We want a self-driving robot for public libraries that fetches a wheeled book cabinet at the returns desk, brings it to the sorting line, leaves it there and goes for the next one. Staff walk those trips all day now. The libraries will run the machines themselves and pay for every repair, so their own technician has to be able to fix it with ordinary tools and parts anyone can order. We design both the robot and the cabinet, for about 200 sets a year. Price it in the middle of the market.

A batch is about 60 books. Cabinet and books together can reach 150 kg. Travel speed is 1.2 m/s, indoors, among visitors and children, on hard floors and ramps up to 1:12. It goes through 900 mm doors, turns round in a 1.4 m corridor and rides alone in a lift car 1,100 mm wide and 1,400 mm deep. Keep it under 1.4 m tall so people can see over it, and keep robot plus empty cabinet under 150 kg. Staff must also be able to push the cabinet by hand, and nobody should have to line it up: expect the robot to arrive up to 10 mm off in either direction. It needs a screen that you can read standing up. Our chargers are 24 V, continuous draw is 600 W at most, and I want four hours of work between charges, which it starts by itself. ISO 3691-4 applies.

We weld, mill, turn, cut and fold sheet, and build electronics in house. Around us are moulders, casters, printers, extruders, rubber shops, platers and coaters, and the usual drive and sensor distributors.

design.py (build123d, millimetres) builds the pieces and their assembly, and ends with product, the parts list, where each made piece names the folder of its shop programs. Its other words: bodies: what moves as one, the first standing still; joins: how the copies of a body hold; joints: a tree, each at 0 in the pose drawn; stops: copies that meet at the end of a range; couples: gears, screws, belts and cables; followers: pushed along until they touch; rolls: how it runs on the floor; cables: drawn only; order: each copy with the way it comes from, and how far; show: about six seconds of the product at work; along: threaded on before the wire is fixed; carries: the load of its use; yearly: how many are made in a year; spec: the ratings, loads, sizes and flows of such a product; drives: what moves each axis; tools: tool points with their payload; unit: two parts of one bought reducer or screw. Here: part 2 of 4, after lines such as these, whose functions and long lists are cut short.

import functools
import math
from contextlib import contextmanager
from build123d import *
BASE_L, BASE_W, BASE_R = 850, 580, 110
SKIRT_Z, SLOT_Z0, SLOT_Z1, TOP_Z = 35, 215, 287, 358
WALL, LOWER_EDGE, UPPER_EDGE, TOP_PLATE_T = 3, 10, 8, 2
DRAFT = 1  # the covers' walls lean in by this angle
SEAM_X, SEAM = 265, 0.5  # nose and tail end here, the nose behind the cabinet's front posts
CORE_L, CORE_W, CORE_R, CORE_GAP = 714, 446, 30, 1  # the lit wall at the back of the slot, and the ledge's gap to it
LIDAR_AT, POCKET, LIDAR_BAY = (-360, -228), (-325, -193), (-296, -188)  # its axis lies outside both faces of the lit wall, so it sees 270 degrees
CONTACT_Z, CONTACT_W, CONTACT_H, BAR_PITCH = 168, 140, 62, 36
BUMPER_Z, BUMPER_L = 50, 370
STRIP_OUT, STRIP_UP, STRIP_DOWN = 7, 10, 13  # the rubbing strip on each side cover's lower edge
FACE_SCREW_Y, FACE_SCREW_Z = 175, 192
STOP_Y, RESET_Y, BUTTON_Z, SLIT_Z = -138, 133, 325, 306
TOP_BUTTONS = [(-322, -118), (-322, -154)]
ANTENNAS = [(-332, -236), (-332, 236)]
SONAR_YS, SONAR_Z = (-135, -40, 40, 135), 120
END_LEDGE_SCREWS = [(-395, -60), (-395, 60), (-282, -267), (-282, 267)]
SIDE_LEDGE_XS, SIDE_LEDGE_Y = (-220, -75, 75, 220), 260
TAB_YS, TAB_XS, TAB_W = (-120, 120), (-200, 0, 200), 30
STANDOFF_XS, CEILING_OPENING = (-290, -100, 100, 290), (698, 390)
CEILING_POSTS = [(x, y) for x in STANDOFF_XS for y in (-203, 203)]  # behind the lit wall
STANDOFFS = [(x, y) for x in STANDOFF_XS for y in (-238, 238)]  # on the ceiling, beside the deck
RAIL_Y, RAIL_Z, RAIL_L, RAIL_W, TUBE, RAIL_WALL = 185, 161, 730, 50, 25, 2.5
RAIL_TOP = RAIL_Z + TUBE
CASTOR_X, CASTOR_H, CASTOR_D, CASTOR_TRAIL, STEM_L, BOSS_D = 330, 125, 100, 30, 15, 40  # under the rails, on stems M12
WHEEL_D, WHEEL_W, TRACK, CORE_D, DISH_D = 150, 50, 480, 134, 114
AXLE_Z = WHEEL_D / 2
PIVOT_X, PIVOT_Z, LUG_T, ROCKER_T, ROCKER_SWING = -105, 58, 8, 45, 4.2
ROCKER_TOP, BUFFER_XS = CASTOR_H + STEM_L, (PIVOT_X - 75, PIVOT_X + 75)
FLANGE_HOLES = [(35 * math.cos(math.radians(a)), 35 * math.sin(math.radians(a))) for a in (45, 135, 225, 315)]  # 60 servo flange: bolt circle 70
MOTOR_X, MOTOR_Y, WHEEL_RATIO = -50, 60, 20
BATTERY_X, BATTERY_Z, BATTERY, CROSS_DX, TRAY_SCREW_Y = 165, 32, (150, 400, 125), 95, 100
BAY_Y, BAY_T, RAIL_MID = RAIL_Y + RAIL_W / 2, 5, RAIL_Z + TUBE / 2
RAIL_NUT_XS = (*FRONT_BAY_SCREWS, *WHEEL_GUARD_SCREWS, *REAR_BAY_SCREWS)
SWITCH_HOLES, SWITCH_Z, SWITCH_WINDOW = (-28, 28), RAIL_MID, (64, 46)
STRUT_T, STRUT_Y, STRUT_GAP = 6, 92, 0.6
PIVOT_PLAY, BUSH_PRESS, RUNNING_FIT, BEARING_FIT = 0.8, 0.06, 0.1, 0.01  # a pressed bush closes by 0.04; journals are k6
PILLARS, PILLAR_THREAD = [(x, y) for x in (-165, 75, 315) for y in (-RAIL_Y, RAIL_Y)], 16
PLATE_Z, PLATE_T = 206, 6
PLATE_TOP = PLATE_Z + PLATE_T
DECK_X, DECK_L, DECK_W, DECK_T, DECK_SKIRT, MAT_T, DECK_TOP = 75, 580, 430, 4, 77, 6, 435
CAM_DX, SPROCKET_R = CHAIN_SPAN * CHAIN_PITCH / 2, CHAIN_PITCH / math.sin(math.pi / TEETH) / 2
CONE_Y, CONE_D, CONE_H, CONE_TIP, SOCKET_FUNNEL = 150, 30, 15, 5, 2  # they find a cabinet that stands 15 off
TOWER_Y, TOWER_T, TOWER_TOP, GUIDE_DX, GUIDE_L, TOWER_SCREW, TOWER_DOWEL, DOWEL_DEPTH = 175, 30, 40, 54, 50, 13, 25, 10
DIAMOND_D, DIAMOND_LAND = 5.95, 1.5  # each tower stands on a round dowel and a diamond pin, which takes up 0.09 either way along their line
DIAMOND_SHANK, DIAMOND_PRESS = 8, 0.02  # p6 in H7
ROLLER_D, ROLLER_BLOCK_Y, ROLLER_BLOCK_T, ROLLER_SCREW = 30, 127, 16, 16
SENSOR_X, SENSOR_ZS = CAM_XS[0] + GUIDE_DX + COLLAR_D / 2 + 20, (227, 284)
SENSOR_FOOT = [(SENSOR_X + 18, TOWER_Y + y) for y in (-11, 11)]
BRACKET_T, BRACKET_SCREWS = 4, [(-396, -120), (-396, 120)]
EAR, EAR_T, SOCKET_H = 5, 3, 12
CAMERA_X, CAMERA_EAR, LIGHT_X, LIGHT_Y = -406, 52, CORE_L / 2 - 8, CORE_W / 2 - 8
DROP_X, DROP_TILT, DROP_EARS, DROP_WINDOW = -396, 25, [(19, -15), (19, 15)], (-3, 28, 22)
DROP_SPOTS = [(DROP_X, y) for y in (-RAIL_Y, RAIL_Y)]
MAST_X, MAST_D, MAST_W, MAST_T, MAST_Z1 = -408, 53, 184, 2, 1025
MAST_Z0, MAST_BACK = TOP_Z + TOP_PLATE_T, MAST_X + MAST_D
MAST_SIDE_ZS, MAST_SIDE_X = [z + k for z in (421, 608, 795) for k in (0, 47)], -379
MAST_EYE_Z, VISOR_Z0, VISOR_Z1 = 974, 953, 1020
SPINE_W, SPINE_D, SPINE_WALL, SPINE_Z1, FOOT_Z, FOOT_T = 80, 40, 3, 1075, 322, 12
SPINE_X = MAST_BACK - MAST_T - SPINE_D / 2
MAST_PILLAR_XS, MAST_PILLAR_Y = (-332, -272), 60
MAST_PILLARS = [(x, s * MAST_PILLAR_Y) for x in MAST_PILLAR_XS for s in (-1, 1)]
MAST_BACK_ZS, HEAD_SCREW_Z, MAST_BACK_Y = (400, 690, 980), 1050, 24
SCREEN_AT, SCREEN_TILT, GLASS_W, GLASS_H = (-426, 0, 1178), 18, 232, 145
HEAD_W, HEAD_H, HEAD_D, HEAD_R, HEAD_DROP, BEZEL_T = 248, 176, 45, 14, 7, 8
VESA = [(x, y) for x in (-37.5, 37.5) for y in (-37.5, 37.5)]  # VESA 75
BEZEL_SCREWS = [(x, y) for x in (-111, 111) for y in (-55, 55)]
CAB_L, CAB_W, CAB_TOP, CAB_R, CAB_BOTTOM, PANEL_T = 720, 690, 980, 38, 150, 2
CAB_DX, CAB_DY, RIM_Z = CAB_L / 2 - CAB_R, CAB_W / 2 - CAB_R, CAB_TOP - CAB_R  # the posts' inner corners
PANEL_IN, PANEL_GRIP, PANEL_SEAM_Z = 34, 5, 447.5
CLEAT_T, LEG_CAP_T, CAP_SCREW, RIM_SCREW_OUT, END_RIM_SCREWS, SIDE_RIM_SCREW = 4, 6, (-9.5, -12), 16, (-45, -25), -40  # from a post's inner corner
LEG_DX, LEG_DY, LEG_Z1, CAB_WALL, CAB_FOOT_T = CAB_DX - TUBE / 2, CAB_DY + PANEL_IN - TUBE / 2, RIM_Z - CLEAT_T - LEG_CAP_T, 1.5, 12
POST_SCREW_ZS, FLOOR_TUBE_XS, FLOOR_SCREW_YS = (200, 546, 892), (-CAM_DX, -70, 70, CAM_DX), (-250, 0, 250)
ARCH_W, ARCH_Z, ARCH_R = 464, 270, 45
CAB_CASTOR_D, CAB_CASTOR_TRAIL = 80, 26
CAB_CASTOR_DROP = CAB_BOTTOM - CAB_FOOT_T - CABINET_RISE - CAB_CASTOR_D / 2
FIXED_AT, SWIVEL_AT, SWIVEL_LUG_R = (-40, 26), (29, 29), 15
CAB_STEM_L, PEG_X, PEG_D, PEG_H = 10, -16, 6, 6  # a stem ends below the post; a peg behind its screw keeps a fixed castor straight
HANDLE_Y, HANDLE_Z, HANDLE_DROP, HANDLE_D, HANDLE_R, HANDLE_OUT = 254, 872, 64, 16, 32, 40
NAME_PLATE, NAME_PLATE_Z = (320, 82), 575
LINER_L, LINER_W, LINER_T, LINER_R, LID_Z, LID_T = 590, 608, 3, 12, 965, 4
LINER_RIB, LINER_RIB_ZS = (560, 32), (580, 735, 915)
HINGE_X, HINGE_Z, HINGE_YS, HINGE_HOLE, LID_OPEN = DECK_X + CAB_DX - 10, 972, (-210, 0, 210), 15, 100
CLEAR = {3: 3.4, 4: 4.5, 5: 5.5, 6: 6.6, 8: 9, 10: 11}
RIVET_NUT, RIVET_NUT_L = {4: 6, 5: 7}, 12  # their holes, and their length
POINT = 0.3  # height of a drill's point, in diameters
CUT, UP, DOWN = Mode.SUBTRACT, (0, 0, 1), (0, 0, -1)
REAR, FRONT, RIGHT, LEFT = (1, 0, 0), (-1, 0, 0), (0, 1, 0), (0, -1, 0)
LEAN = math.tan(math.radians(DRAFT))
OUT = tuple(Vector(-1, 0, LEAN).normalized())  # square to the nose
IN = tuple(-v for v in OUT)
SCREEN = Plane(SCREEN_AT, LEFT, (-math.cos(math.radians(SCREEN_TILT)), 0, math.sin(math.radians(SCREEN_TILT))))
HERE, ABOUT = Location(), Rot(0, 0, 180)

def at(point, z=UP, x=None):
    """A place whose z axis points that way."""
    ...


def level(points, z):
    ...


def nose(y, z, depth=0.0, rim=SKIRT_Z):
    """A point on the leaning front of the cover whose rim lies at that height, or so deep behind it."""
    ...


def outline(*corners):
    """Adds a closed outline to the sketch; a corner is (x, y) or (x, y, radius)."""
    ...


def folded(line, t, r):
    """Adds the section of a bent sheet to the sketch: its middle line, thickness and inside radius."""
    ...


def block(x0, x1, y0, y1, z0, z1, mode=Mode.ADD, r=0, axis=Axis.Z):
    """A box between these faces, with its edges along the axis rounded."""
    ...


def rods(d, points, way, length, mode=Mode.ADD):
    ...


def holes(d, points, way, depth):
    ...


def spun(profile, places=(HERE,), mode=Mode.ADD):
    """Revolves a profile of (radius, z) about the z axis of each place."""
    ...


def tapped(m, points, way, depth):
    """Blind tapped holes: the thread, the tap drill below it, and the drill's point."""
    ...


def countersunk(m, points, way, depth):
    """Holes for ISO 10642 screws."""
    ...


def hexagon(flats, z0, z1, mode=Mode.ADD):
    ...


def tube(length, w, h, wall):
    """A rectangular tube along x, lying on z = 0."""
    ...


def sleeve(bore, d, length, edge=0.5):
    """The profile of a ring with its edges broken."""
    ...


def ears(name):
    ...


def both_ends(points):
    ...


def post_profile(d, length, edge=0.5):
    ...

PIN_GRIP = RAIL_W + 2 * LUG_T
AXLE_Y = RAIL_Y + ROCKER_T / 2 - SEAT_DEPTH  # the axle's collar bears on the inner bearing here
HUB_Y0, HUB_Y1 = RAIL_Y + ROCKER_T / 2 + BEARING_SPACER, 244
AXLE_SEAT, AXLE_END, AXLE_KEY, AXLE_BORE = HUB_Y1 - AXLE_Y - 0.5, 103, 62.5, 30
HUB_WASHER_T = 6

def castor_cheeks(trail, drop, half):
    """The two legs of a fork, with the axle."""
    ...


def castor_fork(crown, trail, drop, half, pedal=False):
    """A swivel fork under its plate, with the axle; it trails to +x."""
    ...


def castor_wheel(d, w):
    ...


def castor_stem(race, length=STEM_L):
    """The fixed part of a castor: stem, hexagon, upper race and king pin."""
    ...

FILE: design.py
def make_roller_stud():
    """KR30: stud 12 x 25 with 13 of M12 x 1.5, 40 long in all."""
    with BuildPart() as p:
        spun([(0, -25), (6, -25), (6, 0), (11.5, 0), (11.5, 0.5), (8, 0.5), (8, 14.7), (11.5, 14.7), (11.5, 15.2), (0, 15.2)])
        hexagon(6, 10, 15.2, CUT)
    return p.part


def make_track_roller():
    with BuildPart() as p:
        spun(sleeve(16.06, ROLLER_D, 14))
    return p.part


GUIDES = [(e * (CAM_DX - GUIDE_DX), s * TOWER_Y) for e in (-1, 1) for s in (-1, 1)]
ROLLER_SCREWS = [(e * CAM_DX + k * ROLLER_SCREW, s * ROLLER_BLOCK_Y) for e in (-1, 1) for s in (-1, 1) for k in (-1, 1)]
CONES = [(0, -CONE_Y), (0, CONE_Y)]


def make_deck():
    """The load plate, with a skirt folded down all round."""
    with BuildPart() as p:
        for plane, a, b in ((Plane.XZ, DECK_L, DECK_W), (Plane.YZ, DECK_W, DECK_L)):
            with BuildSketch(plane):
                x = (a - DECK_T) / 2
                folded([(-x, -DECK_SKIRT), (-x, -DECK_T / 2), (x, -DECK_T / 2), (x, -DECK_SKIRT)], DECK_T, 5)
            extrude(amount=b / 2 - 3 * DECK_T, both=True)
        for d, spots in ((CLEAR[8], GUIDES), (CLEAR[6], ROLLER_SCREWS), (10.2, CONES), (12, [(0, 0)])):
            holes(d, level(spots, 0), DOWN, DECK_T)
    return p.part


def make_deck_mat():
    with BuildPart() as p:
        block(CAM_DX - 75, CAM_DX + 45, 12 - DECK_W / 2, DECK_W / 2 - 12, 0, MAT_T, r=12)
        for d, spots in ((18, GUIDES), (14, ROLLER_SCREWS)):
            holes(d, [(x, y, 0) for x, y in spots if x > 0], UP, MAT_T)
    return p.part


def make_cone():
    r, tip = CONE_D / 2, MAT_T + CONE_H
    with BuildPart() as p:
        spun([(0, -17), (4, -17), (5, -16), (5, -2.5), (3.9, -2.5), (3.9, 0), (r, 0), (r, tip - r + CONE_TIP / 2), (CONE_TIP / 2, tip), (0, tip)])
    return p.part


def make_switch_bracket():
    with BuildPart() as p:
        with BuildSketch(Plane.XZ):
            folded([(1, SENSOR_ZS[1] - PLATE_TOP + 14), (1, 1), (26, 1)], 2, 2)
        extrude(amount=18, both=True)
        holes(12.5, [(0, 0, z - PLATE_TOP) for z in SENSOR_ZS], REAR, 2)
        holes(CLEAR[4], [(x - SENSOR_X, y - TOWER_Y, 0) for x, y in SENSOR_FOOT], UP, 2)
    return p.part


# ======== Covers of the base ========
@functools.cache
def tub(z0, z1, edge, inset=0, deeper=0):
    """The body of a cover from its rim at z0 to z1, or the room inside its wall."""
    grow = deeper * LEAN - inset
    with BuildPart() as p:
        with BuildSketch(Plane.XY.offset(z0 - deeper)):
            RectangleRounded(BASE_L + 2 * grow, BASE_W + 2 * grow, BASE_R + grow)
        extrude(amount=z1 - z0 + deeper - inset, taper=DRAFT)
        fillet(p.edges().group_by(Axis.Z)[-1], edge - inset)
    return p.part


@functools.cache
def ledge_opening():
    """What is routed out of the lower covers' ledge: the lit core, and a corner for each lidar."""
    with BuildSketch() as corner:
        RectangleRounded(BASE_L - 30, BASE_W - 30, BASE_R - 15)
        with Locations((LIDAR_BAY[0] - 100, LIDAR_BAY[1] - 100)):
            Rectangle(200, 200, mode=Mode.INTERSECT)
        with Locations((LIDAR_BAY[0] + 10, LIDAR_AT[1])):  # lets the cover slide past the lidar
            Rectangle(80, 60)
        fillet(corner.vertices().filter_by(lambda v: (v.X < 25 - BASE_L / 2 and v.Y > LIDAR_BAY[1] - 1) or (v.Y < 25 - BASE_W / 2 and v.X > LIDAR_BAY[0] - 1)), 5)
    with BuildSketch() as opening:
        RectangleRounded(CORE_L + 2 * CORE_GAP, CORE_W + 2 * CORE_GAP, CORE_R + CORE_GAP)
        add(corner.sketch)
    return opening.sketch


def end_cover():
    add(tub(SKIRT_Z, SLOT_Z0, LOWER_EDGE))
    add(tub(SKIRT_Z, SLOT_Z0, LOWER_EDGE, WALL, 1), mode=CUT)
    block(-SEAM_X, BASE_L, -BASE_W, BASE_W, 0, TOP_Z, CUT)
    extrude(Pos(0, 0, PLATE_TOP) * ledge_opening(), WALL, mode=CUT)
    holes(CLEAR[4], level(END_LEDGE_SCREWS, SLOT_Z0), DOWN, WALL)
    holes(CLEAR[4], [nose(s * FACE_SCREW_Y, FACE_SCREW_Z) for s in (-1, 1)], IN, WALL)
    holes(CLEAR[4], [nose(y, BUMPER_Z) for y in BUMPER_SCREW_YS], IN, WALL)
    holes(BUMPER_PLUG, [nose(BUMPER_LEAD_Y, BUMPER_Z)], IN, WALL)


BUMPER_SCREW_YS, BUMPER_LEAD_Y, BUMPER_PLUG, BLOCK_SCREW_Y, BAR_SCREW_Y = (-150, 0, 150), -110, 10, 62, 40  # the lead's holes pass its M8 plug


def make_nose_cover():
    with BuildPart() as p:
        end_cover()
        with BuildSketch(Plane(at(nose(0, CONTACT_Z), OUT))):
            RectangleRounded(CONTACT_W + 2, CONTACT_H + 2, 5)
        extrude(amount=-WALL, mode=CUT)
    return p.part


def make_tail_cover():
    with BuildPart() as p:
        end_cover()
        holes(16.5, [nose(y, SONAR_Z) for y in SONAR_YS], IN, WALL)
        with BuildSketch(Plane(at(nose(0, SWITCH_Z), OUT))):
            RectangleRounded(*SWITCH_WINDOW, 12)
        extrude(amount=-WALL, mode=CUT)
    return p.part


def make_side_cover():
    y0, top = BASE_W / 2 - WALL / 2, SLOT_Z0 - WALL / 2
    with BuildPart() as p:
        with BuildSketch(Plane.YZ):
            folded([(y0, SKIRT_Z), (y0 - (top - SKIRT_Z) * LEAN, top), (CORE_W / 2 + CORE_GAP, top)], WALL, LOWER_EDGE - WALL)
        extrude(amount=SEAM_X - SEAM, both=True)
        holes(CLEAR[4], [(x, SIDE_LEDGE_Y, SLOT_Z0) for x in SIDE_LEDGE_XS], DOWN, WALL)
    return p.part


def make_side_strip():
    """About the middle of the cover's lower edge, which it grips; x is outward, y up."""
    h = WALL / 2
    with BuildPart() as p:
        with BuildSketch():
            outline((-h - 2, -STRIP_DOWN, 2), (h + STRIP_OUT, -STRIP_DOWN, 4), (h + STRIP_OUT, STRIP_UP, 6), (h, STRIP_UP), (h, 0), (-h, 0), (-h, STRIP_UP), (-h - 2, STRIP_UP, 1))
        extrude(amount=SEAM_X - SEAM, both=True)
    return p.part


def make_end_bracket():
    t, top, through = BRACKET_T, PLATE_Z - BRACKET_T / 2, 2 * WALL + BRACKET_T
    with BuildPart() as p:
        with BuildSketch(Plane.XZ):
            folded([nose(0, SKIRT_Z + 3, WALL + t / 2)[::2], (nose(0, top)[0] + (WALL + t / 2) / math.cos(math.radians(DRAFT)), top), (-385, top)], t, 5)
        extrude(amount=182, both=True)
        for y, z, w, h in ((0, 142, 106, 100), (-124, 135, 72, 90), (124, 135, 72, 90)):
            with BuildSketch(Plane(at(nose(y, z), OUT))):
                RectangleRounded(w, h, 6)
            extrude(amount=-through, mode=CUT)
        holes(4, [nose(y, z) for y, z in [(s * FACE_SCREW_Y, FACE_SCREW_Z) for s in (-1, 1)] + [(s * BLOCK_SCREW_Y, CONTACT_Z) for s in (-1, 1)] + [(y, BUMPER_Z) for y in BUMPER_SCREW_YS]], IN, through)
        holes(BUMPER_PLUG, [nose(BUMPER_LEAD_Y, BUMPER_Z)], IN, through)
        holes(CLEAR[5], level(BRACKET_SCREWS, PLATE_Z), DOWN, t)
    return p.part


def make_contact_block():
    with BuildPart() as p:
        block(-CONTACT_W / 2, CONTACT_W / 2, -CONTACT_H / 2, CONTACT_H / 2, -4, 0, r=4)
        holes(CLEAR[4], [(k * BAR_SCREW_Y, s * BAR_PITCH / 2, 0) for k in (-1, 1) for s in (-1, 1)], DOWN, 4)
        countersunk(4, [(s * BLOCK_SCREW_Y, 0, 0) for s in (-1, 1)], DOWN, 4)
        for y in (-BAR_PITCH / 2, BAR_PITCH / 2):  # each cable's lug lies flat on its bar
            block(-8, 18, y - 7, y + 7, -4, 0, CUT, 5)
    return p.part


def make_charging_bar():
    with BuildPart() as p:
        block(-65, 65, -9, 9, 0, 4, r=3)
        holes(4, [(k * BAR_SCREW_Y, 0, 0) for k in (-1, 0, 1)], UP, 4)
    return p.part


def mirrored(half):
    return [*half, *[(c[0], -c[1], *c[2:]) for c in half[::-1]]]


BUMPER_RAIL_SECTION = mirrored([(0, 7), (2.5, 7), (2.5, 12), (5, 12)])  # out from the cover, and up
LEAD_GROOVE, CHAMBER = 8.5, 11  # the lead lies in a groove behind the switch's chamber while the rubber slides onto its rail
BUMPER_SECTION = mirrored([(LEAD_GROOVE, 6), (5, 6), (5, 11.4), (2.5, 11.4), (2.5, 7.3), (0, 7.3), (0, 20), (22, 17, 10)])
BUMPER_CHAMBER = mirrored([(CHAMBER, 13, 1), (19, 12, 5)])


def make_bumper_rail():
    with BuildPart() as p:
        with BuildSketch():
            outline(*BUMPER_RAIL_SECTION)
        extrude(amount=BUMPER_L / 2, both=True)
        countersunk(4, [(5, 0, z) for z in BUMPER_SCREW_YS], FRONT, 5)
        holes(BUMPER_PLUG, [(0, 0, BUMPER_LEAD_Y)], REAR, 5)
    return p.part


def make_bumper():
    with BuildPart() as p:
        with BuildSketch():
            outline(*BUMPER_SECTION)
        extrude(amount=BUMPER_L / 2, both=True)
        with BuildSketch():
            outline(*BUMPER_CHAMBER)
        extrude(amount=BUMPER_L / 2, both=True, mode=CUT)
        holes(BUMPER_PLUG, [(LEAD_GROOVE, 0, BUMPER_LEAD_Y)], REAR, CHAMBER - LEAD_GROOVE)
    return p.part


def make_tape_switch():
    with BuildPart() as p:
        block(CHAMBER, CHAMBER + 4, -8, 8, 5 - BUMPER_L / 2, BUMPER_L / 2 - 5)
    return p.part


CORE_X, CORE_Y, SLOT_H = (CORE_L - WALL) / 2, (CORE_W - WALL) / 2, SLOT_Z1 - PLATE_TOP
TABS = [(-CORE_X, y, WALL, TAB_W) for y in TAB_YS] + [(x, CORE_Y, TAB_W, WALL) for x in TAB_XS]
CEILING_TAPS = both_ends([(CAMERA_X, s * CAMERA_EAR) for s in (-1, 1)] + [(x + dx, y + dy) for x, y in DROP_SPOTS for dx, dy in DROP_EARS])


def make_diffuser():
    with BuildPart() as p:
        with BuildSketch():
            folded([(-CORE_X, POCKET[1]), (-CORE_X, CORE_Y), (-POCKET[0], CORE_Y)], WALL, CORE_R - WALL)
        extrude(amount=SLOT_H)
        for x, y, l, w in TABS:
            block(x - l / 2, x + l / 2, y - w / 2, y + w / 2, SLOT_H, SLOT_H + WALL)
    return p.part


def make_lidar_liner():
    x, y = POCKET[0] - WALL / 2, POCKET[1] - WALL / 2
    with BuildPart() as p:
        with BuildSketch():
            folded([(-CORE_L / 2, y), (x, y), (x, -CORE_W / 2)], WALL, 15)
        extrude(amount=SLOT_H)
    return p.part


def make_slot_ceiling():
    with BuildPart() as p:
        with BuildSketch():
            RectangleRounded(BASE_L - 9, BASE_W - 9, BASE_R - 4.5)
            RectangleRounded(*CEILING_OPENING, 20, mode=CUT)
            with Locations(*both_ends([(x + DROP_WINDOW[0], y) for x, y in DROP_SPOTS])):
                RectangleRounded(*DROP_WINDOW[1:], 2, mode=CUT)
            for x, y, l, w in TABS:
                with Locations(*both_ends([(x, y)])):
                    Rectangle(*(side + (2 if side == TAB_W else 0.6) for side in (l, w)), mode=CUT)
            with Locations(*STANDOFFS, *CEILING_POSTS):
                Circle(CLEAR[5] / 2, mode=CUT)
            with Locations(*CEILING_TAPS):
                Circle(1.5, mode=CUT)
        extrude(amount=WALL)
    return p.part


def top_openings(z, depth):
    """The ways for deck, spine, buttons, antennas and screws, alike in the upper cover and the top plate."""
    block(DECK_X - DECK_L / 2 - 3, DECK_X + DECK_L / 2 + 3, -DECK_W / 2 - 3, DECK_W / 2 + 3, z - depth, z, CUT, 6)
    block(SPINE_X - SPINE_D / 2 - 2, SPINE_X + SPINE_D / 2 + 2, -SPINE_W / 2 - 2, SPINE_W / 2 + 2, z - depth, z, CUT, 5)
    for d, spots in ((22.5, TOP_BUTTONS), (16.5, ANTENNAS), (CLEAR[5], STANDOFFS)):
        holes(d, level(spots, z), DOWN, depth)


SLIT = (70, 12)


def make_upper_cover():
    with BuildPart() as p:
        add(tub(SLOT_Z1, TOP_Z, UPPER_EDGE))
        add(tub(SLOT_Z1, TOP_Z, UPPER_EDGE, WALL, 1), mode=CUT)
        top_openings(TOP_Z, WALL)
        for end in (HERE, ABOUT):
            with BuildSketch(Plane(end * at(nose(0, SLIT_Z, 0, SLOT_Z1), OUT))):
                SlotOverall(*SLIT)
                with Locations((-STOP_Y, BUTTON_Z - SLIT_Z)):
                    Circle(22.5 / 2)
            extrude(amount=-WALL, mode=CUT)
        holes(16.5, [nose(RESET_Y, BUTTON_Z, 0, SLOT_Z1)], IN, WALL)
    return p.part


def make_top_plate():
    with BuildPart() as p:
        block(10 - BASE_L / 2, BASE_L / 2 - 10, 10 - BASE_W / 2, BASE_W / 2 - 10, 0, TOP_PLATE_T, r=BASE_R - 10)
        top_openings(TOP_PLATE_T, TOP_PLATE_T)
    return p.part


def make_camera_window():
    with BuildPart() as p:
        block(-SLIT[0] / 2 - 8, SLIT[0] / 2 + 8, -12, 12, 0, 2, r=5)
    return p.part


# ======== Mast and head ========
def make_mast_pillar():
    with BuildPart() as p:
        rods(20, [(0, 0, 0)], UP, FOOT_Z - PLATE_TOP)
        holes(10, [(0, 0, 0)], UP, FOOT_Z - PLATE_TOP)
    return p.part


def make_mast_foot():
    with BuildPart() as p:
        block(-405, MAST_PILLAR_XS[1] + 15, -76, 76, 0, FOOT_T, r=8)
        holes(CLEAR[8], level(MAST_PILLARS, 0), UP, FOOT_T)
        holes(30, [(SPINE_X, 0, 0)], UP, FOOT_T)
    return p.part


SPINE_Z0, MAST_CAMERA_EAR = FOOT_Z + FOOT_T, 21
SPINE_MID = (SPINE_Z0 + SPINE_Z1) / 2


def make_spine():
    """Along x, lying on its front face."""
    with BuildPart() as p:
        tube(SPINE_Z1 - SPINE_Z0, SPINE_W, SPINE_D, SPINE_WALL)
        holes(RIVET_NUT[4], [(z - SPINE_MID, s * MAST_BACK_Y, SPINE_D) for z in (*MAST_BACK_ZS, HEAD_SCREW_Z) for s in (-1, 1)], DOWN, SPINE_WALL)
        holes(3, [(MAST_EYE_Z - SPINE_MID, s * MAST_CAMERA_EAR, 0) for s in (-1, 1)], UP, SPINE_WALL)
        holes(16, [(MAST_EYE_Z - SPINE_MID, 0, 0)], UP, SPINE_WALL)
    return p.part


def mast_side_holes(d, y):
    for s in (-1, 1):
        holes(d, [(MAST_SIDE_X - MAST_X, s * y, z - MAST_Z0) for z in MAST_SIDE_ZS], (0, -s, 0), MAST_T)


def make_mast_front():
    y, x = (MAST_W - MAST_T) / 2, MAST_T / 2
    with BuildPart() as p:
        with BuildSketch():
            folded([(MAST_D, -y), (x, -y), (x, y), (MAST_D, y)], MAST_T, MAST_T)
        extrude(amount=MAST_Z1 - MAST_Z0)
        mast_side_holes(CLEAR[4], MAST_W / 2)
        holes(18, [(0, 0, MAST_EYE_Z - MAST_Z0)], REAR, MAST_T)
    return p.part


def make_mast_back():
    y, x = MAST_W / 2 - 1.5 * MAST_T, MAST_D - MAST_T / 2
    with BuildPart() as p:
        with BuildSketch():
            folded([(17, -y), (x, -y), (x, y), (17, y)], MAST_T, MAST_T)
        extrude(amount=MAST_Z1 - MAST_Z0)
        mast_side_holes(5.4, MAST_W / 2 - MAST_T)
        holes(CLEAR[4], [(MAST_D, s * MAST_BACK_Y, z - MAST_Z0) for z in MAST_BACK_ZS for s in (-1, 1)], FRONT, MAST_T)
    return p.part


def make_visor():
    with BuildPart() as p:
        with BuildSketch():
            h = VISOR_Z1 - VISOR_Z0
            outline((-66, 0, 6), (66, 0, 6), (76, h, 3), (-76, h, 3))
            with Locations((0, MAST_EYE_Z - VISOR_Z0)):
                Circle(7.5, mode=CUT)
        extrude(amount=1.5)
    return p.part


def make_mast_camera():
    with BuildPart() as p:
        block(-26, 26, -16, 16, 0, EAR_T, r=3)
        block(-15, 15, -15, 15, 0, 8, r=3)
        rods(14, [(0, 0, 8)], UP, 4.5)
        holes(CLEAR[3], [(s * MAST_CAMERA_EAR, 0, 0) for s in (-1, 1)], UP, EAR_T)
    return p.part


HEAD_AT = (MAST_X, 0, MAST_Z1)
NECK = [(0, 0), (-36, 25), (-37, 61), (5, 89), (MAST_D, 71), (MAST_D, 0)]  # from the mast's front top edge
NECK_ROOM = [(3, -1), (3, 1.6), (-33, 26.6), (-34, 68), (4, 86), (MAST_D - MAST_T, 68.5), (MAST_D - MAST_T, -1)]
NECK_SCREWS, HEAD_WINDOW = [(x, y) for x in (-70, 70) for y in (-83, -61)], (-20, 20, -87, -71)
HEAD_PLATE_T, SCREEN_D, SCREEN_SOCKETS, SLEEVE_T, SLEEVE_PLAY = 4, 30, -25, 2.5, 0.3


def head_body(inset=0):
    """The head behind its bezel, or the room inside its wall; the glass lies at z = 0."""
    with BuildPart() as p:
        with BuildSketch(Plane.XY.offset(-BEZEL_T)):
            with Locations((0, -HEAD_DROP)):
                RectangleRounded(HEAD_W - 2 * inset, HEAD_H - 2 * inset, HEAD_R - inset)
        extrude(amount=BEZEL_T + inset - HEAD_D, taper=1.5 * DRAFT)
        fillet(p.edges().group_by(Axis.Z)[0], 7 - inset)
    return p.part


def boss(d, bore, floor, top, spots):
    """Moulded bosses with draft, standing on the floor."""
    r, lean = d / 2, (top - floor) * LEAN * 0.6
    seat = [(bore / 2, top - 6), (bore / 2 - 0.1, top - 6), (bore / 2 - 0.1 - lean, floor)] if top - floor > 4 * bore else [(bore / 2, floor)]
    spun([(r + lean, floor), (r, top), (bore / 2, top), *seat], [Pos(x, y) for x, y in spots])


def make_head_shell():
    floor = WALL - HEAD_D
    with BuildPart() as p:
        add(head_body())
        add(head_body(WALL), mode=CUT)
        boss(8.5, CLEAR[4], floor, -SCREEN_D - HEAD_PLATE_T, VESA + NECK_SCREWS)
        boss(8, 4, floor, -BEZEL_T, BEZEL_SCREWS)
        holes(CLEAR[4], level(VESA + NECK_SCREWS, -HEAD_D), UP, WALL)
        block(*HEAD_WINDOW, -HEAD_D, floor, CUT, 5)
    return p.part


def make_head_plate():
    """Carries the screen on the neck's four screws, so that the shell bears no load."""
    with BuildPart() as p:
        with BuildSketch():
            outline(*[(y, x, 5) for x, y in mirrored([(46, 46), (-45, 79), (-89, 79), (-89, 25), (-58, 25)])])
        extrude(amount=-HEAD_PLATE_T)
        holes(CLEAR[4], level(VESA, 0), DOWN, HEAD_PLATE_T)
        countersunk(4, level(NECK_SCREWS, 0), DOWN, HEAD_PLATE_T)
    return p.part


def make_neck():
    face = Pos(HEAD_AT).inverse() * SCREEN.location
    seats, back = [(face * Pos(p)).position for p in level(NECK_SCREWS, -HEAD_D)], tuple(-SCREEN.z_dir)
    with BuildPart() as p:
        with BuildSketch(Plane.XZ):
            outline(*NECK)
        extrude(amount=MAST_W / 2, both=True)
        fillet([e for e in p.edges() if abs(e.center().Y) > 1 and e.center().Z > 1], 2 * MAST_T)
        with BuildSketch(Plane.XZ):
            outline(*NECK_ROOM)
        room = extrude(amount=MAST_W / 2 - SLEEVE_T, both=True, mode=Mode.PRIVATE)
        x, y = SPINE_X - SPINE_D / 2 - MAST_X - SLEEVE_PLAY, SPINE_W / 2 + SLEEVE_PLAY
        with BuildPart(mode=Mode.PRIVATE) as webs:  # a sleeve round the spine's top
            for side in (-y - SLEEVE_T, y):
                block(-MAST_D, MAST_D, side, side + SLEEVE_T, -1, HEAD_H)
            block(x - SLEEVE_T, x, -y, y, -1, SPINE_Z1 - MAST_Z1)
        add(room - webs.part - face * head_body(-MAST_T), mode=CUT)
        add(face * head_body(), mode=CUT)
        rods(11, seats, back, 12)
        holes(5, seats, back, 12)
        with BuildSketch(Plane(face).offset(-HEAD_D)):
            with Locations((0, (HEAD_WINDOW[2] + HEAD_WINDOW[3]) / 2)):
                RectangleRounded(HEAD_WINDOW[1] - HEAD_WINDOW[0], HEAD_WINDOW[3] - HEAD_WINDOW[2], 5)
        extrude(amount=-WALL - 1, mode=CUT)
        holes(CLEAR[4], [(MAST_D, s * MAST_BACK_Y, HEAD_SCREW_Z - MAST_Z1) for s in (-1, 1)], FRONT, MAST_T)
    return p.part


CHIN = (0, -83.5, 222, 15)  # cored out under the glass


def make_bezel():
    with BuildPart() as p:
        with BuildSketch(Plane.XY.offset(-BEZEL_T)):
            with Locations((0, -HEAD_DROP)):
                RectangleRounded(HEAD_W, HEAD_H, HEAD_R)
        extrude(amount=BEZEL_T, taper=DRAFT)
        fillet(p.edges().group_by(Axis.Z)[-1], 4)
        block(-GLASS_W / 2 - 0.4, GLASS_W / 2 + 0.4, -GLASS_H / 2 - 0.4, GLASS_H / 2 + 0.4, -2, 0, CUT, 7.4)
        with BuildSketch(Plane.XY.offset(-BEZEL_T)):
            with Locations((0, -HEAD_DROP)):
                RectangleRounded(HEAD_W - 2 * WALL, HEAD_H - 2 * WALL, HEAD_R - WALL)
        extrude(amount=BEZEL_T - 5, taper=DRAFT, mode=CUT)
        with BuildSketch(Plane.XY.offset(-5)):
            with Locations(CHIN[:2]):
                RectangleRounded(*CHIN[2:], 4)
        extrude(amount=5 - WALL, taper=DRAFT, mode=CUT)
        rods(9, level(BEZEL_SCREWS, -5), DOWN, BEZEL_T - 5)
        block(-106, 106, -64, 64, -BEZEL_T, 0, CUT, 3)
        countersunk(3, level(BEZEL_SCREWS, -2), DOWN, BEZEL_T)
    return p.part


def make_touchscreen():
    with BuildPart() as p:
        block(-GLASS_W / 2, GLASS_W / 2, -GLASS_H / 2, GLASS_H / 2, -2, 0, r=7)
        block(-105, 105, -63, 63, -SCREEN_D, -2, r=3)
        block(-100, 100, -59, 59, -4, 0, CUT)
        block(-25, 25, -63, SCREEN_SOCKETS, -SCREEN_D, -14, CUT)  # its plugs lie in this bay, and pass the bezel with it
        holes(4, level(VESA, -SCREEN_D), UP, 8)
    return p.part


def make_screen_panel():
    with BuildPart() as p:
        block(-100, 100, -59, 59, -4, 0)
    return p.part

# ======== Cabinet ========
LEG_MID, SIDE_TUBE_L, FLOOR_TUBE_L = (CAB_BOTTOM + LEG_Z1) / 2, 2 * LEG_DX - TUBE, 2 * LEG_DY - TUBE


def make_cabinet_leg():
    with BuildPart() as p:
        tube(LEG_Z1 - CAB_BOTTOM, TUBE, TUBE, CAB_WALL)
        holes(CLEAR[5], [(z - LEG_MID, 0, 0) for z in POST_SCREW_ZS], UP, TUBE)
    return p.part


def make_cabinet_side_tube():
    with BuildPart() as p:
        tube(SIDE_TUBE_L, TUBE, TUBE, CAB_WALL)
        holes(3.5, [(0, 0, 0)], UP, CAB_WALL)  # vent
    return p.part


def make_cabinet_floor_tube():
    with BuildPart() as p:
        tube(FLOOR_TUBE_L, TUBE, TUBE, CAB_WALL)
        holes(RIVET_NUT[5], [(y, 0, TUBE) for y in FLOOR_SCREW_YS], DOWN, CAB_WALL)
    return p.part


def make_cabinet_foot():
    """From a rear post's inner corner; a lug at its outer corner takes the swivel castor."""
    (x, y), r = SWIVEL_AT, SWIVEL_LUG_R
    with BuildPart() as p:
        with BuildSketch():
            outline((-34, 1, 5), (CAB_R - 1, 1, 2), (x + r, y - r, r), (x + r, y + r, r), (x - r, y + r, r), (0, CAB_R - 1, r), (-34, CAB_R - 1, 5))
            with Locations(SWIVEL_AT):
                Circle(6, mode=CUT)
        extrude(amount=CAB_FOOT_T)
    return p.part


FIXED_SCREW_HOLE, PEG_HOLE = 8.4, PEG_D + 0.2  # ISO 273 fine for M8


def make_cabinet_front_foot():
    """From a front post's inner corner; the fixed castor's screw stands behind the leg, where a key reaches it from the tunnel."""
    x, y = FIXED_AT
    end = x + PEG_X - 12
    with BuildPart() as p:
        with BuildSketch():
            outline((end, 1, 5), (CAB_R - 1, 1, 2), (CAB_R - 1, CAB_R - 1, 33), (end, CAB_R - 1, 5))
        extrude(amount=CAB_FOOT_T)
        holes(FIXED_SCREW_HOLE, [(x, y, 0)], UP, CAB_FOOT_T)
        holes(PEG_HOLE, [(x + PEG_X, y, 0)], UP, CAB_FOOT_T)
    return p.part


def make_leg_cap():
    """From the post's inner corner; it reaches out from under the rim, for a screw from above."""
    with BuildPart() as p:
        block(0.5 - TUBE, -0.5, CAP_SCREW[1] - 10, PANEL_IN - 0.5, 0, LEG_CAP_T, r=2)
        holes(6, [(*CAP_SCREW, 0)], UP, LEG_CAP_T)
    return p.part


CLEAT_SCREWS = [(RIM_SCREW_OUT, y) for y in END_RIM_SCREWS] + [(SIDE_RIM_SCREW, RIM_SCREW_OUT)]


def make_rim_cleat():
    """From the post's inner corner; ties an end rim and a side rim to the leg, so that the ball corner bears no load."""
    x, y = SIDE_RIM_SCREW - 12, END_RIM_SCREWS[0] - 12
    with BuildPart() as p:
        with BuildSketch():
            outline((-24, y, 5), (31, y, 5), (31, -2, 3), (-2, -2, 2), (-2, 31, 3), (x, 31, 5), (x, 2, 5), (-24, 2, 3))
        extrude(amount=CLEAT_T)
        holes(CLEAR[5], level(CLEAT_SCREWS, 0), UP, CLEAT_T)
        holes(CLEAR[6], [(*CAP_SCREW, 0)], UP, CLEAT_T)
    return p.part


def make_socket_plate():
    with BuildPart() as p:
        block(FLOOR_TUBE_XS[1] + TUBE / 2, FLOOR_TUBE_XS[2] - TUBE / 2, -190, 190, 0, 3)
        for s in (-1, 1):
            block(-40, 40, s * CONE_Y / 2 - 38, s * CONE_Y / 2 + 38, 0, 3, CUT, 10)
        r = (CONE_D + 1) / 2
        spun([(0, 0), (r + SOCKET_FUNNEL, 0), (r, SOCKET_FUNNEL), (r, 3), (0, 3)], [Pos(cone) for cone in level(CONES, 0)], CUT)
    return p.part


def quarter_room(play=0.0):
    """The hollow of the quarter-round profile, or a spigot for it."""
    with BuildSketch() as room:
        Circle(CAB_R - 2.5 - play)
        with Locations((3 + play, 3 + play)):
            Rectangle(28.5 - 2 * play, 28.5 - 2 * play, align=Align.MIN, mode=Mode.INTERSECT)
        fillet(room.vertices(), 1.5)
    return room.sketch


@functools.cache
def quarter_section():
    """The profile of the posts and the rim, with a slot for a panel in each flat face."""
    with BuildSketch() as section:
        Circle(CAB_R)
        Rectangle(CAB_R, CAB_R, align=Align.MIN, mode=Mode.INTERSECT)
        add(quarter_room(), mode=CUT)
        for corner, size in (((0, PANEL_IN - 0.4), (6, PANEL_T + 0.7)), ((PANEL_IN - 0.4, 0), (PANEL_T + 0.7, 6))):
            with Locations(corner):
                Rectangle(*size, align=Align.MIN, mode=CUT)
    return section.sketch


def quarter_bar(length, d=0, spots=(), cleats=()):
    """With holes in its inner face, and for the cleats' rivet nuts in its underside, so far from each end."""
    with BuildPart() as p:
        extrude(quarter_section(), length)
        if spots:
            holes(d, [(0, y, z) for y, z in spots], REAR, 3)
        if cleats:
            holes(RIVET_NUT[5], [(RIM_SCREW_OUT, 0, z) for far in cleats for z in (-far, length + far)], RIGHT, 3)
    return p.part


def make_corner_post():
    return quarter_bar(RIM_Z - CAB_BOTTOM, RIVET_NUT[5], [(LEG_DY - CAB_DY, z - CAB_BOTTOM) for z in POST_SCREW_ZS])


def make_side_rim():
    return quarter_bar(2 * CAB_DX, cleats=[SIDE_RIM_SCREW])


def make_front_rim():
    return quarter_bar(2 * CAB_DY, cleats=END_RIM_SCREWS)


HINGE_SCREW_YS, HINGE_DROP, HINGE_REACH = [y + k * HINGE_HOLE for y in HINGE_YS for k in (-1, 1)], 16, 31


def make_rear_rim():
    return quarter_bar(2 * CAB_DY, RIVET_NUT[4], [(HINGE_Z - HINGE_DROP - RIM_Z, CAB_DY + y) for y in HINGE_SCREW_YS], END_RIM_SCREWS)


RIB_AT, RIB_T, SPIGOT_L, ROOT_R = 16.5, 2.2, 18, 1.25  # inside corners are rounded with half the wall


def make_ball_corner():
    """A hollow eighth of a ball, with a cross-shaped spigot for each of the three profiles."""
    with BuildPart() as p:
        Sphere(CAB_R, rotation=(0, 0, 180))
        Box(CAB_R, CAB_R, CAB_R, align=Align.MIN, mode=Mode.INTERSECT)
        with BuildSketch() as bays:  # between the arms of the cross
            with Locations((RIB_AT, RIB_AT)), GridLocations(CAB_R + RIB_T, CAB_R + RIB_T, 2, 2):
                Rectangle(CAB_R, CAB_R)
        with BuildSketch() as pockets:
            with Locations((WALL, WALL)):
                Rectangle(CAB_R, CAB_R, align=Align.MIN)
            add(bays.sketch, mode=Mode.INTERSECT)
        dome = Sphere(CAB_R - 2.5, rotation=(0, 0, 180), mode=Mode.PRIVATE)
        for pocket in pockets.faces():
            room = (extrude(pocket, CAB_R, UP, taper=0.6 * DRAFT, mode=Mode.PRIVATE) & dome).solid()
            add(room.fillet(ROOT_R, [e for e in room.edges() if e.center().Z > 1]), mode=CUT)
        standing = lying = extrude(quarter_room(0.1).face(), SPIGOT_L, DOWN, taper=0.6 * DRAFT, mode=Mode.PRIVATE)
        for bay in bays.faces():
            gap = extrude(bay, SPIGOT_L + 1, DOWN, taper=-0.6 * DRAFT, mode=Mode.PRIVATE).solid()
            _, corners, root = gap.edges().group_by(Axis.Z)
            standing, lying = standing - gap.fillet(ROOT_R, corners), lying - gap.fillet(ROOT_R, corners + root)
        add([standing, Plane.YZ.location * lying, Plane.ZX.location * lying])
    return p.part


def make_side_panel():
    with BuildPart() as p:
        block(-CAB_DX - PANEL_GRIP, CAB_DX + PANEL_GRIP, PANEL_SEAM_Z + SEAM, RIM_Z - SEAM, 0, PANEL_T)
        block(SEAM - CAB_DX, CAB_DX - SEAM, RIM_Z - SEAM, RIM_Z + PANEL_GRIP, 0, PANEL_T)
    return p.part


def make_side_skirt():
    x, a, top = CAB_DX + PANEL_GRIP, ARCH_W / 2, PANEL_SEAM_Z - SEAM
    with BuildPart() as p:
        with BuildSketch():
            outline((-x, CAB_BOTTOM, 1), (-a, CAB_BOTTOM, 12), (-a, ARCH_Z, ARCH_R), (a, ARCH_Z, ARCH_R), (a, CAB_BOTTOM, 12), (x, CAB_BOTTOM, 1), (x, top, 1), (-x, top, 1))
        extrude(amount=PANEL_T)
    return p.part


def end_panel(handle):
    """From the middle of its bottom edge, facing -x; a flange turns in under the floor."""
    h, top = PANEL_T / 2, RIM_Z + PANEL_GRIP - DECK_TOP
    with BuildPart() as p:
        with BuildSketch(Plane.XZ):
            folded([(h, top), (h, h), (PANEL_IN + PANEL_T + TUBE - 3, h)], PANEL_T, PANEL_T)
        extrude(amount=CAB_DY - 6, both=True)
        block(0, PANEL_T, -CAB_DY - PANEL_GRIP, CAB_DY + PANEL_GRIP, 7, RIM_Z - SEAM - DECK_TOP)
        holes(CLEAR[5], [(PANEL_IN + PANEL_T + TUBE / 2, y, 0) for y in FLOOR_SCREW_YS], UP, PANEL_T)
        if handle:
            holes(CLEAR[8], [(0, s * HANDLE_Y, HANDLE_Z - DECK_TOP) for s in (-1, 1)], REAR, PANEL_T)
    return p.part


def make_front_panel():
    return end_panel(True)


def make_rear_panel():
    return end_panel(False)


def make_name_plate():
    with BuildPart() as p:
        with BuildSketch():
            RectangleRounded(*NAME_PLATE, 8)
        extrude(amount=3)
    return p.part


def make_handle_backing():
    with BuildPart() as p:
        block(-HANDLE_Y - 35, HANDLE_Y + 35, -30, 30, 0, 3, r=8)
        holes(CLEAR[8], [(s * HANDLE_Y, 0, 0) for s in (-1, 1)], UP, 3)
    return p.part


HANDLE_POST_L, HANDLE_SEAT = 58, 8
HANDLE_POST = [(0, 0), (25, 0), (25, 3), (24, 4), (17, 4), (17, HANDLE_POST_L - 2), (15, HANDLE_POST_L), (0, HANDLE_POST_L)]


def make_handle_post():
    with BuildPart() as p:
        spun(HANDLE_POST)
        tapped(8, [(0, 0, 0)], UP, 17)
        r = HANDLE_D / 2 + 0.1
        spun([(0, 0), (r, 0), (r, 25 + HANDLE_SEAT), (0, 25 + HANDLE_SEAT + 2 * POINT * r)], [at((0, -25, HANDLE_OUT), RIGHT)], CUT)
        holes(6, [(0, 0, HANDLE_POST_L)], DOWN, HANDLE_POST_L - HANDLE_OUT)
    return p.part


def make_handle():
    with BuildPart() as p:
        with BuildLine() as path:
            FilletPolyline((-HANDLE_Y, HANDLE_SEAT), (-HANDLE_Y, -HANDLE_DROP), (HANDLE_Y, -HANDLE_DROP), (HANDLE_Y, HANDLE_SEAT), radius=HANDLE_R)
        with BuildSketch(Plane((-HANDLE_Y, HANDLE_SEAT, 0), z_dir=LEFT)):
            Circle(HANDLE_D / 2)
            Circle(HANDLE_D / 2 - 2, mode=CUT)
        sweep(path=path.line)
    return p.part


LINER_Z = DECK_TOP + TUBE
LINER_SCREWS = [(x, y) for x in FLOOR_TUBE_XS for y in FLOOR_SCREW_YS]


def make_liner():
    y, h = (LINER_W - LINER_T) / 2, LINER_T / 2
    with BuildPart() as p:
        with BuildSketch(Plane.YZ):
            folded([(-y, LID_Z - LINER_Z), (-y, h), (y, h), (y, LID_Z - LINER_Z)], LINER_T, LINER_R)
        extrude(amount=LINER_L / 2, both=True)
        holes(6.5, level(LINER_SCREWS, 0), UP, LINER_T)
    return p.part


def make_liner_end():
    y = LINER_W / 2 - LINER_T
    with BuildPart() as p:
        with BuildSketch():
            outline((-y, LINER_T, LINER_R), (y, LINER_T, LINER_R), (y, LID_Z - LINER_Z), (-y, LID_Z - LINER_Z))
        extrude(amount=LINER_T)
    return p.part


def make_liner_rib():
    """Stands on edge along the outside of a wall; y is outward."""
    l, h = LINER_RIB
    with BuildPart() as p:
        with BuildSketch():
            outline((-l / 2, 0), (l / 2, 0), (l / 2, h, 20), (-l / 2, h, 20))
        extrude(amount=LID_T)
    return p.part


def make_lid():
    hinge = HINGE_X - DECK_X
    with BuildPart() as p:
        block(5.5 - hinge, hinge - 5.5, 2 - CAB_DY, CAB_DY - 2, 0, LID_T, r=5)
        block(50 - CAB_DX, 80 - CAB_DX, -55, 55, 0, LID_T, CUT, 14)
        holes(5, [(hinge - HINGE_REACH, y, 0) for y in HINGE_SCREW_YS], UP, LID_T)
    return p.part


def make_lid_rib():
    """Carries the hand's force from the grip to a hinge; y is up."""
    front, rear = 85 - CAB_DX, HINGE_X - DECK_X - 24
    with BuildPart() as p:
        with BuildSketch():
            outline((front, 0), (front, -12, 6), (rear - 150, -34, 20), (rear, -34, 8), (rear, 0))
        extrude(amount=LID_T)
    return p.part


def make_hinge_base():
    stop = (8 * -math.cos(math.radians(LID_OPEN)) - 3) / math.sin(math.radians(LID_OPEN))  # the open lid lies against this lip
    with BuildPart() as p:
        block(7.5, 10, -25, 25, -26, 8)
        for y in (-25, 15.1):
            block(stop, 10, y, y + 9.9, 6, 8)
            rods(11, [(0, y, 0)], RIGHT, 9.9)
            block(0, 8, y, y + 9.9, -4, 4)
        rods(5, [(0, -20, 0)], RIGHT, 40)
        holes(CLEAR[4], [(7.5, k * HINGE_HOLE, -HINGE_DROP) for k in (-1, 1)], REAR, 2.5)
    return p.part


def make_hinge_leaf():
    with BuildPart() as p:
        rods(11, [(0, -15, 0)], RIGHT, 30)
        block(-12, 0, -15, 15, -3, -0.5)
        block(-40, -9, -25, 25, -3, -0.5, r=3)
        holes(5, [(0, -15, 0)], RIGHT, 30)
        holes(CLEAR[4], [(-HINGE_REACH, k * HINGE_HOLE, -3) for k in (-1, 1)], UP, 2.5)
    return p.part


CAB_CROWN_D, CAB_CROWN_H, CAB_FORK_HALF = 46, 19, 13.2


def make_cabinet_castor_stem():
    return castor_stem(42, CAB_STEM_L)


def make_cabinet_castor_fork():
    return castor_fork(CAB_CROWN_D, CAB_CASTOR_TRAIL, CAB_CASTOR_DROP, CAB_FORK_HALF, pedal=True)


def make_cabinet_fixed_castor_fork():
    """The swivel castor's mate, in one piece from its seat to its axle."""
    r = CAB_CROWN_D / 2
    with BuildPart() as p:
        spun([(4, -CAB_CROWN_H), (r, -CAB_CROWN_H), (r, -3), (r - 3, 0), (4, 0)])
        castor_cheeks(CAB_CASTOR_TRAIL, CAB_CASTOR_DROP, CAB_FORK_HALF)
        spun([(0, 0), (PEG_D / 2, 0), (PEG_D / 2, PEG_H - 1), (PEG_D / 2 - 1, PEG_H), (0, PEG_H)], [Pos(PEG_X, 0, 0)])
    return p.part


def make_cabinet_castor_wheel():
    return castor_wheel(CAB_CASTOR_D, 26)


# ======== Standard parts ========
SCREW_KINDS = {"Cap screw": "ISO4762", "Button screw": "ISO7380", "Countersunk screw": "ISO10642", "Set screw": "ISO4026"}


def make_screw(kind, m, length):
    r = m / 2
    shank = [(0, -length), (r - 0.1 * m, -length), (r, 0.1 * m - length)]
    with BuildPart() as p:
        if kind == "Cap screw":
            head, top = {3: 5.5, 4: 7, 5: 8.5, 6: 10, 8: 13}[m] / 2, m
            spun(shank + [(r, 0), (head, 0), (head, 0.9 * m), (head - 0.1 * m, m), (0, m)])
        elif kind == "Button screw":
            head, top = {4: 7.6, 5: 9.5, 6: 10.5, 8: 14}[m] / 2, 0.55 * m
            spun(shank + [(r, 0), (head, 0), (head, 0.15 * top), (0.75 * head, top, 0.7 * m), (0, top)])
        elif kind == "Countersunk screw":
            top = 0
            spun(shank + [(r, -0.62 * m), (1.12 * m, 0), (0, 0)])
        else:
            top = 0
            spun(shank + [(r, 0), (0, 0)])
        hexagon({"Cap screw": 0.8, "Set screw": 0.5}.get(kind, 0.62) * m, top - 0.45 * m, top, CUT)
    return p.part


def make_nut(m, flats, height, collar=0):
    with BuildPart() as p:
        hexagon(flats, 0, height)
        if collar:
            rods(0.94 * flats, [(0, 0, height)], UP, collar)
        holes(m, [(0, 0, 0)], UP, height + collar)
    return p.part


def make_plain_ring(bore, d, width, z=0):
    """A washer, a sleeve or a threaded insert."""
    with BuildPart() as p:
        spun([(bore / 2, z), (d / 2, z), (d / 2, z + width), (bore / 2, z + width)])
    return p.part


def make_bearing_ring(bore, d):
    with BuildPart() as p:
        spun(sleeve(bore, d, 12, 0.4))
    return p.part


def make_dowel(d, length):
    with BuildPart() as p:
        spun(post_profile(d, length))
    return p.part


def make_diamond_pin():
    """Its shank is pressed into the tower, and its shoulder stands on the lift plate; the head keeps two lands, which face along y."""
    r, land = DIAMOND_D / 2, DIAMOND_LAND / 2
    flank = r - 0.2
    with BuildPart() as p:
        spun(post_profile(DIAMOND_D, PLATE_T + 1))
        with BuildSketch() as relief:
            outline((r - land, 0), (land, flank), (land, r), (-land, r), (-land, flank), (land - r, 0), (-land, -flank), (-land, -r), (land, -r), (land, -flank))
        extrude(relief.sketch, PLATE_T, UP, mode=Mode.INTERSECT)
        spun(post_profile(DIAMOND_SHANK + DIAMOND_PRESS, DOWEL_DEPTH), [Pos(0, 0, PLATE_T)])
    return p.part


def make_clinch_nut():
    with BuildPart() as p:
        spun([(2, -0.9), (2.7, -0.9), (2.7, 0), (3.95, 0), (3.95, 2), (2, 2)])
    return p.part


def make_e_clip():
    with BuildPart() as p:
        spun([(6, 0), (11.5, 0), (11.5, 1.3), (6, 1.3)])
        block(0, 12, -5.2, 5.2, 0, 1.3, CUT)
    return p.part


# ======== Where each copy stands, and the order of assembly ========
# Screws and plain nuts in metal take medium thread locker.
PLACES, BODIES, JOINS, JOINTS, ORDER = {}, {"chassis": []}, [], [], [[]]
FAR = 1300


def put(piece, places, body="chassis"):
    """Stands copies of a piece at these places or points, and gives their names."""
    first = len(PLACES.setdefault(piece, []))
    PLACES[piece] += [p if isinstance(p, Location) else Pos(p) for p in places]
    names = [f"{piece}-{k + 1}" for k in range(first, len(PLACES[piece]))]
    BODIES.setdefault(body, []).extend(names)
    return names


def step(names, way=None, travel=FAR, **more):
    ORDER[-1].append({"put": names, **({"from": list(way), "travel": travel} if way else {}), **more})
    return names


def fit(piece, places, way=None, body="chassis", **more):
    return step(put(piece, places, body), way, **more)


def screws(piece, points, way, body="chassis", travel=None):
    """Screws or nuts that are driven in from that side."""
    way = tuple(way)
    length = int(piece.rpartition("x")[2]) if "screw" in piece else 30
    return fit(piece, [at(tuple(p), way) for p in points], way, body, travel=travel or length + 5)


def join(these, those, how):
    """Joins copies in pairs, or each of these to the one of those."""
    JOINS.extend([a, b, how] for a, b in zip(these, those * len(these) if len(those) == 1 else those))


@contextmanager
def bench(name, way=None, **more):
    """What is fitted inside is built aside, and then goes in as one."""
    ORDER.append([])
    yield
    steps = ORDER.pop()
    ORDER[-1].append({"group": name, "steps": steps})
    step([f"@{name}"], way, **more)


def hinge(name, on, moves, point, axis, **more):
    JOINTS.append({"name": name, "type": "hinge", "on": on, "moves": moves, "at": list(point), "axis": list(axis), **more})


def moved(place, point):
    return tuple((place * Pos(point)).position)


def turned(place, way):
    return tuple(Vector(moved(place, way)) - place.position)


def bearing(size, place, way, inner_body, outer_body):
    return step(put(f"Bearing {size} inner ring", [place], inner_body) + put(f"Bearing {size} outer ring", [place], outer_body), way)


def castor(kind, name, place, trail, drop, on):
    """A castor's three parts, on its swivel and its axle."""
    axle = place * at((trail, 0, -drop), RIGHT)
    hinge(f"{name} swivel", on, f"{name} fork", place.position, UP)
    hinge(f"{name} wheel", f"{name} fork", f"{name} wheel", axle.position, RIGHT)
    return step(put(f"{kind} stem", [place], on) + put(f"{kind} fork", [place], f"{name} fork") + put(f"{kind} wheel", [axle], f"{name} wheel"), DOWN)


def fixed_castor(name, place, on):
    """Its peg enters the foot, and a screw from above draws it up."""
    axle = place * at((CAB_CASTOR_TRAIL, 0, -CAB_CASTOR_DROP), RIGHT)
    hinge(f"{name} wheel", on, f"{name} wheel", axle.position, RIGHT)
    step(put("Cabinet fixed castor fork", [place], on) + put("Cabinet fixed castor wheel", [axle], f"{name} wheel"), DOWN)
    screws("Cap screw M8x20", [moved(place, (0, 0, CAB_FOOT_T))], UP, on)


def panel_mount(piece, d, place, panel, *also):
    """A button, sonar or antenna through a panel of that thickness, with its nut."""
    step([name for part in (piece, *also) for name in put(part, [place])], turned(place, UP))
    screws(f"Panel nut M{d}", [moved(place, (0, 0, -panel))], turned(place, DOWN), travel=45)


def under_camshaft(reach):
    """The way in for what lies under the rear camshaft: down behind it, then forward."""
    return [[0, 0, 20], [reach, 0, 0], [0, 0, FAR]]


def mount_unit(name, place, washer=0):
    if name == "Converter 12 V":
        fit(name, [place], path=under_camshaft(55))
    else:
        fit(name, [place], turned(place, UP))
    if washer:
        screws("Washer M4", [moved(place, p) for p in level(ears(name), EAR_T)], turned(place, UP))
    screws("Cap screw M4x8", [moved(place, p) for p in level(ears(name), EAR_T + washer)], turned(place, UP))


def rivet_nuts(m, points, way, wall, body="chassis"):
    """Threads in a thin wall, set from that side."""
    join(screws(f"Rivet nut M{m}", points, way, body), wall, "crimp")


SIDES = {"left": -1, "right": 1}
CORNERS = {f"{end} {side}": (e, s) for end, e in (("front", -1), ("rear", 1)) for side, s in SIDES.items()}


def weld_frame():
    """MIG welds; the frame is then tapped, reamed and coated, and takes its rivet nuts."""
    rails = fit("Rail", [(0, -RAIL_Y, RAIL_Z), at((0, RAIL_Y, RAIL_TOP), DOWN)])
    crosses = fit("Cross tube", [at((BATTERY_X + e * CROSS_DX, 0, RAIL_Z), UP, RIGHT) for e in (-1, 1)], UP)
    ends = fit("End tube", [at((e * CASTOR_X, 0, RAIL_Z), UP, RIGHT) for e in (-1, 1)], UP)
    for tube_ in crosses + ends:
        join(rails, [tube_], "weld")
    join(fit("Castor boss", [at((CASTOR_X, s * RAIL_Y, RAIL_Z), DOWN) for s in (-1, 1)], DOWN), rails, "weld")
    join(fit("Pivot lug", [at((PIVOT_X, s * RAIL_Y + y, PIVOT_Z), LEFT) for y in (-RAIL_W / 2, RAIL_W / 2 + LUG_T) for s in (-1, 1)], DOWN), rails * 2, "weld")
    join(fit("Pillar", level(PILLARS, RAIL_TOP), UP), rails * 3, "weld")
    join(fit("Mast stand", [(0, s * MAST_PILLAR_Y, RAIL_TOP) for s in (-1, 1)], UP), ends[:1], "weld")
    join(fit("Strut", [end * at((0, s * STRUT_Y + STRUT_T / 2, 0), LEFT) for s in (-1, 1) for end in (HERE, ABOUT)], DOWN), ends * 2, "weld")
    for k, s in enumerate((-1, 1)):
        rivet_nuts(5, [(x, s * BAY_Y, RAIL_MID) for x in RAIL_NUT_XS], (0, s, 0), [rails[k]])
        rivet_nuts(5, [(BATTERY_X + s * CROSS_DX, y, RAIL_Z) for y in (-TRAY_SCREW_Y, TRAY_SCREW_Y)], DOWN, [crosses[k]])
    rivet_nuts(5, [(CASTOR_X + RAIL_W / 2, y, SWITCH_Z) for y in SWITCH_HOLES], REAR, ends[1:])


def base_castor(name, on):
    e, s = CORNERS[name]
    castor("Castor", f"{name} castor", Pos(e * CASTOR_X, s * RAIL_Y, CASTOR_H), CASTOR_TRAIL, CASTOR_H - CASTOR_D / 2, on)


def build_drive(side, s):
    out, inward, rocker, wheel, rotor = (0, s, 0), (0, -s, 0), f"{side} rocker", f"{side} wheel", f"{side} rotor"
    axial = lambda y: at((0, s * y, AXLE_Z), out, UP)
    inner, outer = RAIL_Y - ROCKER_T / 2, RAIL_Y + ROCKER_T / 2
    flange, motor = at((0, s * inner, AXLE_Z), out, REAR), at((MOTOR_X, s * MOTOR_Y, AXLE_Z), REAR)
    hinge(rocker, "chassis", rocker, (PIVOT_X, s * RAIL_Y, PIVOT_Z), LEFT, range=[-ROCKER_SWING, ROCKER_SWING])
    with bench(f"{side} drive", DOWN):
        arm = fit(f"{side.title()} rocker", [(0, s * RAIL_Y, AXLE_Z)], body=rocker)
        for y, way in ((inner, inward), (outer, out)):
            join(fit("Pivot bush", [at((PIVOT_X, s * y, PIVOT_Z), way)], way, rocker), arm, "press")
        fit("Buffer", [(x, s * RAIL_Y, ROCKER_TOP) for x in BUFFER_XS], UP, rocker)
        axle = fit("Axle", [axial(AXLE_Y)], inward, wheel)
        join(bearing(6005, axial(AXLE_Y), out, wheel, rocker)[:1], axle, "press")
        fit("Axle spacer", [axial(AXLE_Y + 12)], out, wheel)
        fit("Bearing spacer", [axial(AXLE_Y + 12)], out, rocker)
        join(bearing(6005, axial(outer - 12), out, wheel, rocker)[:1], axle, "press")
        step(put("Gearbox", [flange], rocker) + put("Gearbox output", [flange * Rot(0, 0, 0 if s < 0 else 180)], wheel) + put("Gearbox input", [motor], rotor), inward)
        fit("Bearing cap", [axial(outer)], out, rocker)
        screws("Cap screw M6x60", [moved(axial(outer + 3), p) for p in level(FLANGE_HOLES, 0)], out, rocker)
        step([name for part in ("motor", "brake", "encoder") for name in put(f"Drive {part}", [motor], rocker)] + put("Drive rotor", [motor], rotor), FRONT)
        screws("Cap screw M5x16", [moved(motor, p) for p in level(FLANGE_HOLES, -8)], FRONT, rocker)
        fit("Axle spacer", [axial(outer)], out, wheel)
        fit("Key 8x7x18", [axial(AXLE_Y + AXLE_KEY) * Pos(8.5, 0, 0)], UP, wheel)
        with bench(f"{side} wheel", out):
            core = fit("Wheel core", [axial(TRACK / 2)], body=wheel)
            join(fit("Tyre", [axial(TRACK / 2)], body=wheel, in_place="poured"), core, "overmould")  # poured onto the knurled, primed core
        fit("Hub washer", [axial(HUB_Y1)], out, wheel)
        screws("Locknut M16", [(0, s * (HUB_Y1 + HUB_WASHER_T), AXLE_Z)], out, wheel)
        base_castor(f"front {side}", rocker)
    pin = at((PIVOT_X, s * (RAIL_Y + PIN_GRIP / 2), PIVOT_Z), inward, UP)
    fit("Pivot pin", [pin], out)
    fit("E-clip", [pin * Pos(0, 0, PIN_GRIP + PIVOT_PLAY)], DOWN)
    hinge(wheel, rocker, wheel, (0, s * TRACK / 2, AXLE_Z), LEFT)
    hinge(rotor, rocker, rotor, motor.position, REAR)


def build_underside():
    for side, s in SIDES.items():
        build_drive(side, s)
    for side in SIDES:
        base_castor(f"rear {side}", "chassis")
    fit("Main switch", [at((CASTOR_X + RAIL_W / 2, 0, SWITCH_Z), REAR, UP)], REAR)  # its knob lies behind a window in the tail
    screws("Button screw M5x16", [(CASTOR_X + RAIL_W / 2 + EAR_T, y, SWITCH_Z) for y in SWITCH_HOLES], REAR)


def hang_on_rail(piece, s, t, screw_xs):
    fit(piece, [at((0, s * BAY_Y + t * (s > 0), 0), LEFT)], (0, s, 0))
    screws("Button screw M5x16", [(x, s * (BAY_Y + t), RAIL_MID) for x in screw_xs], (0, s, 0))
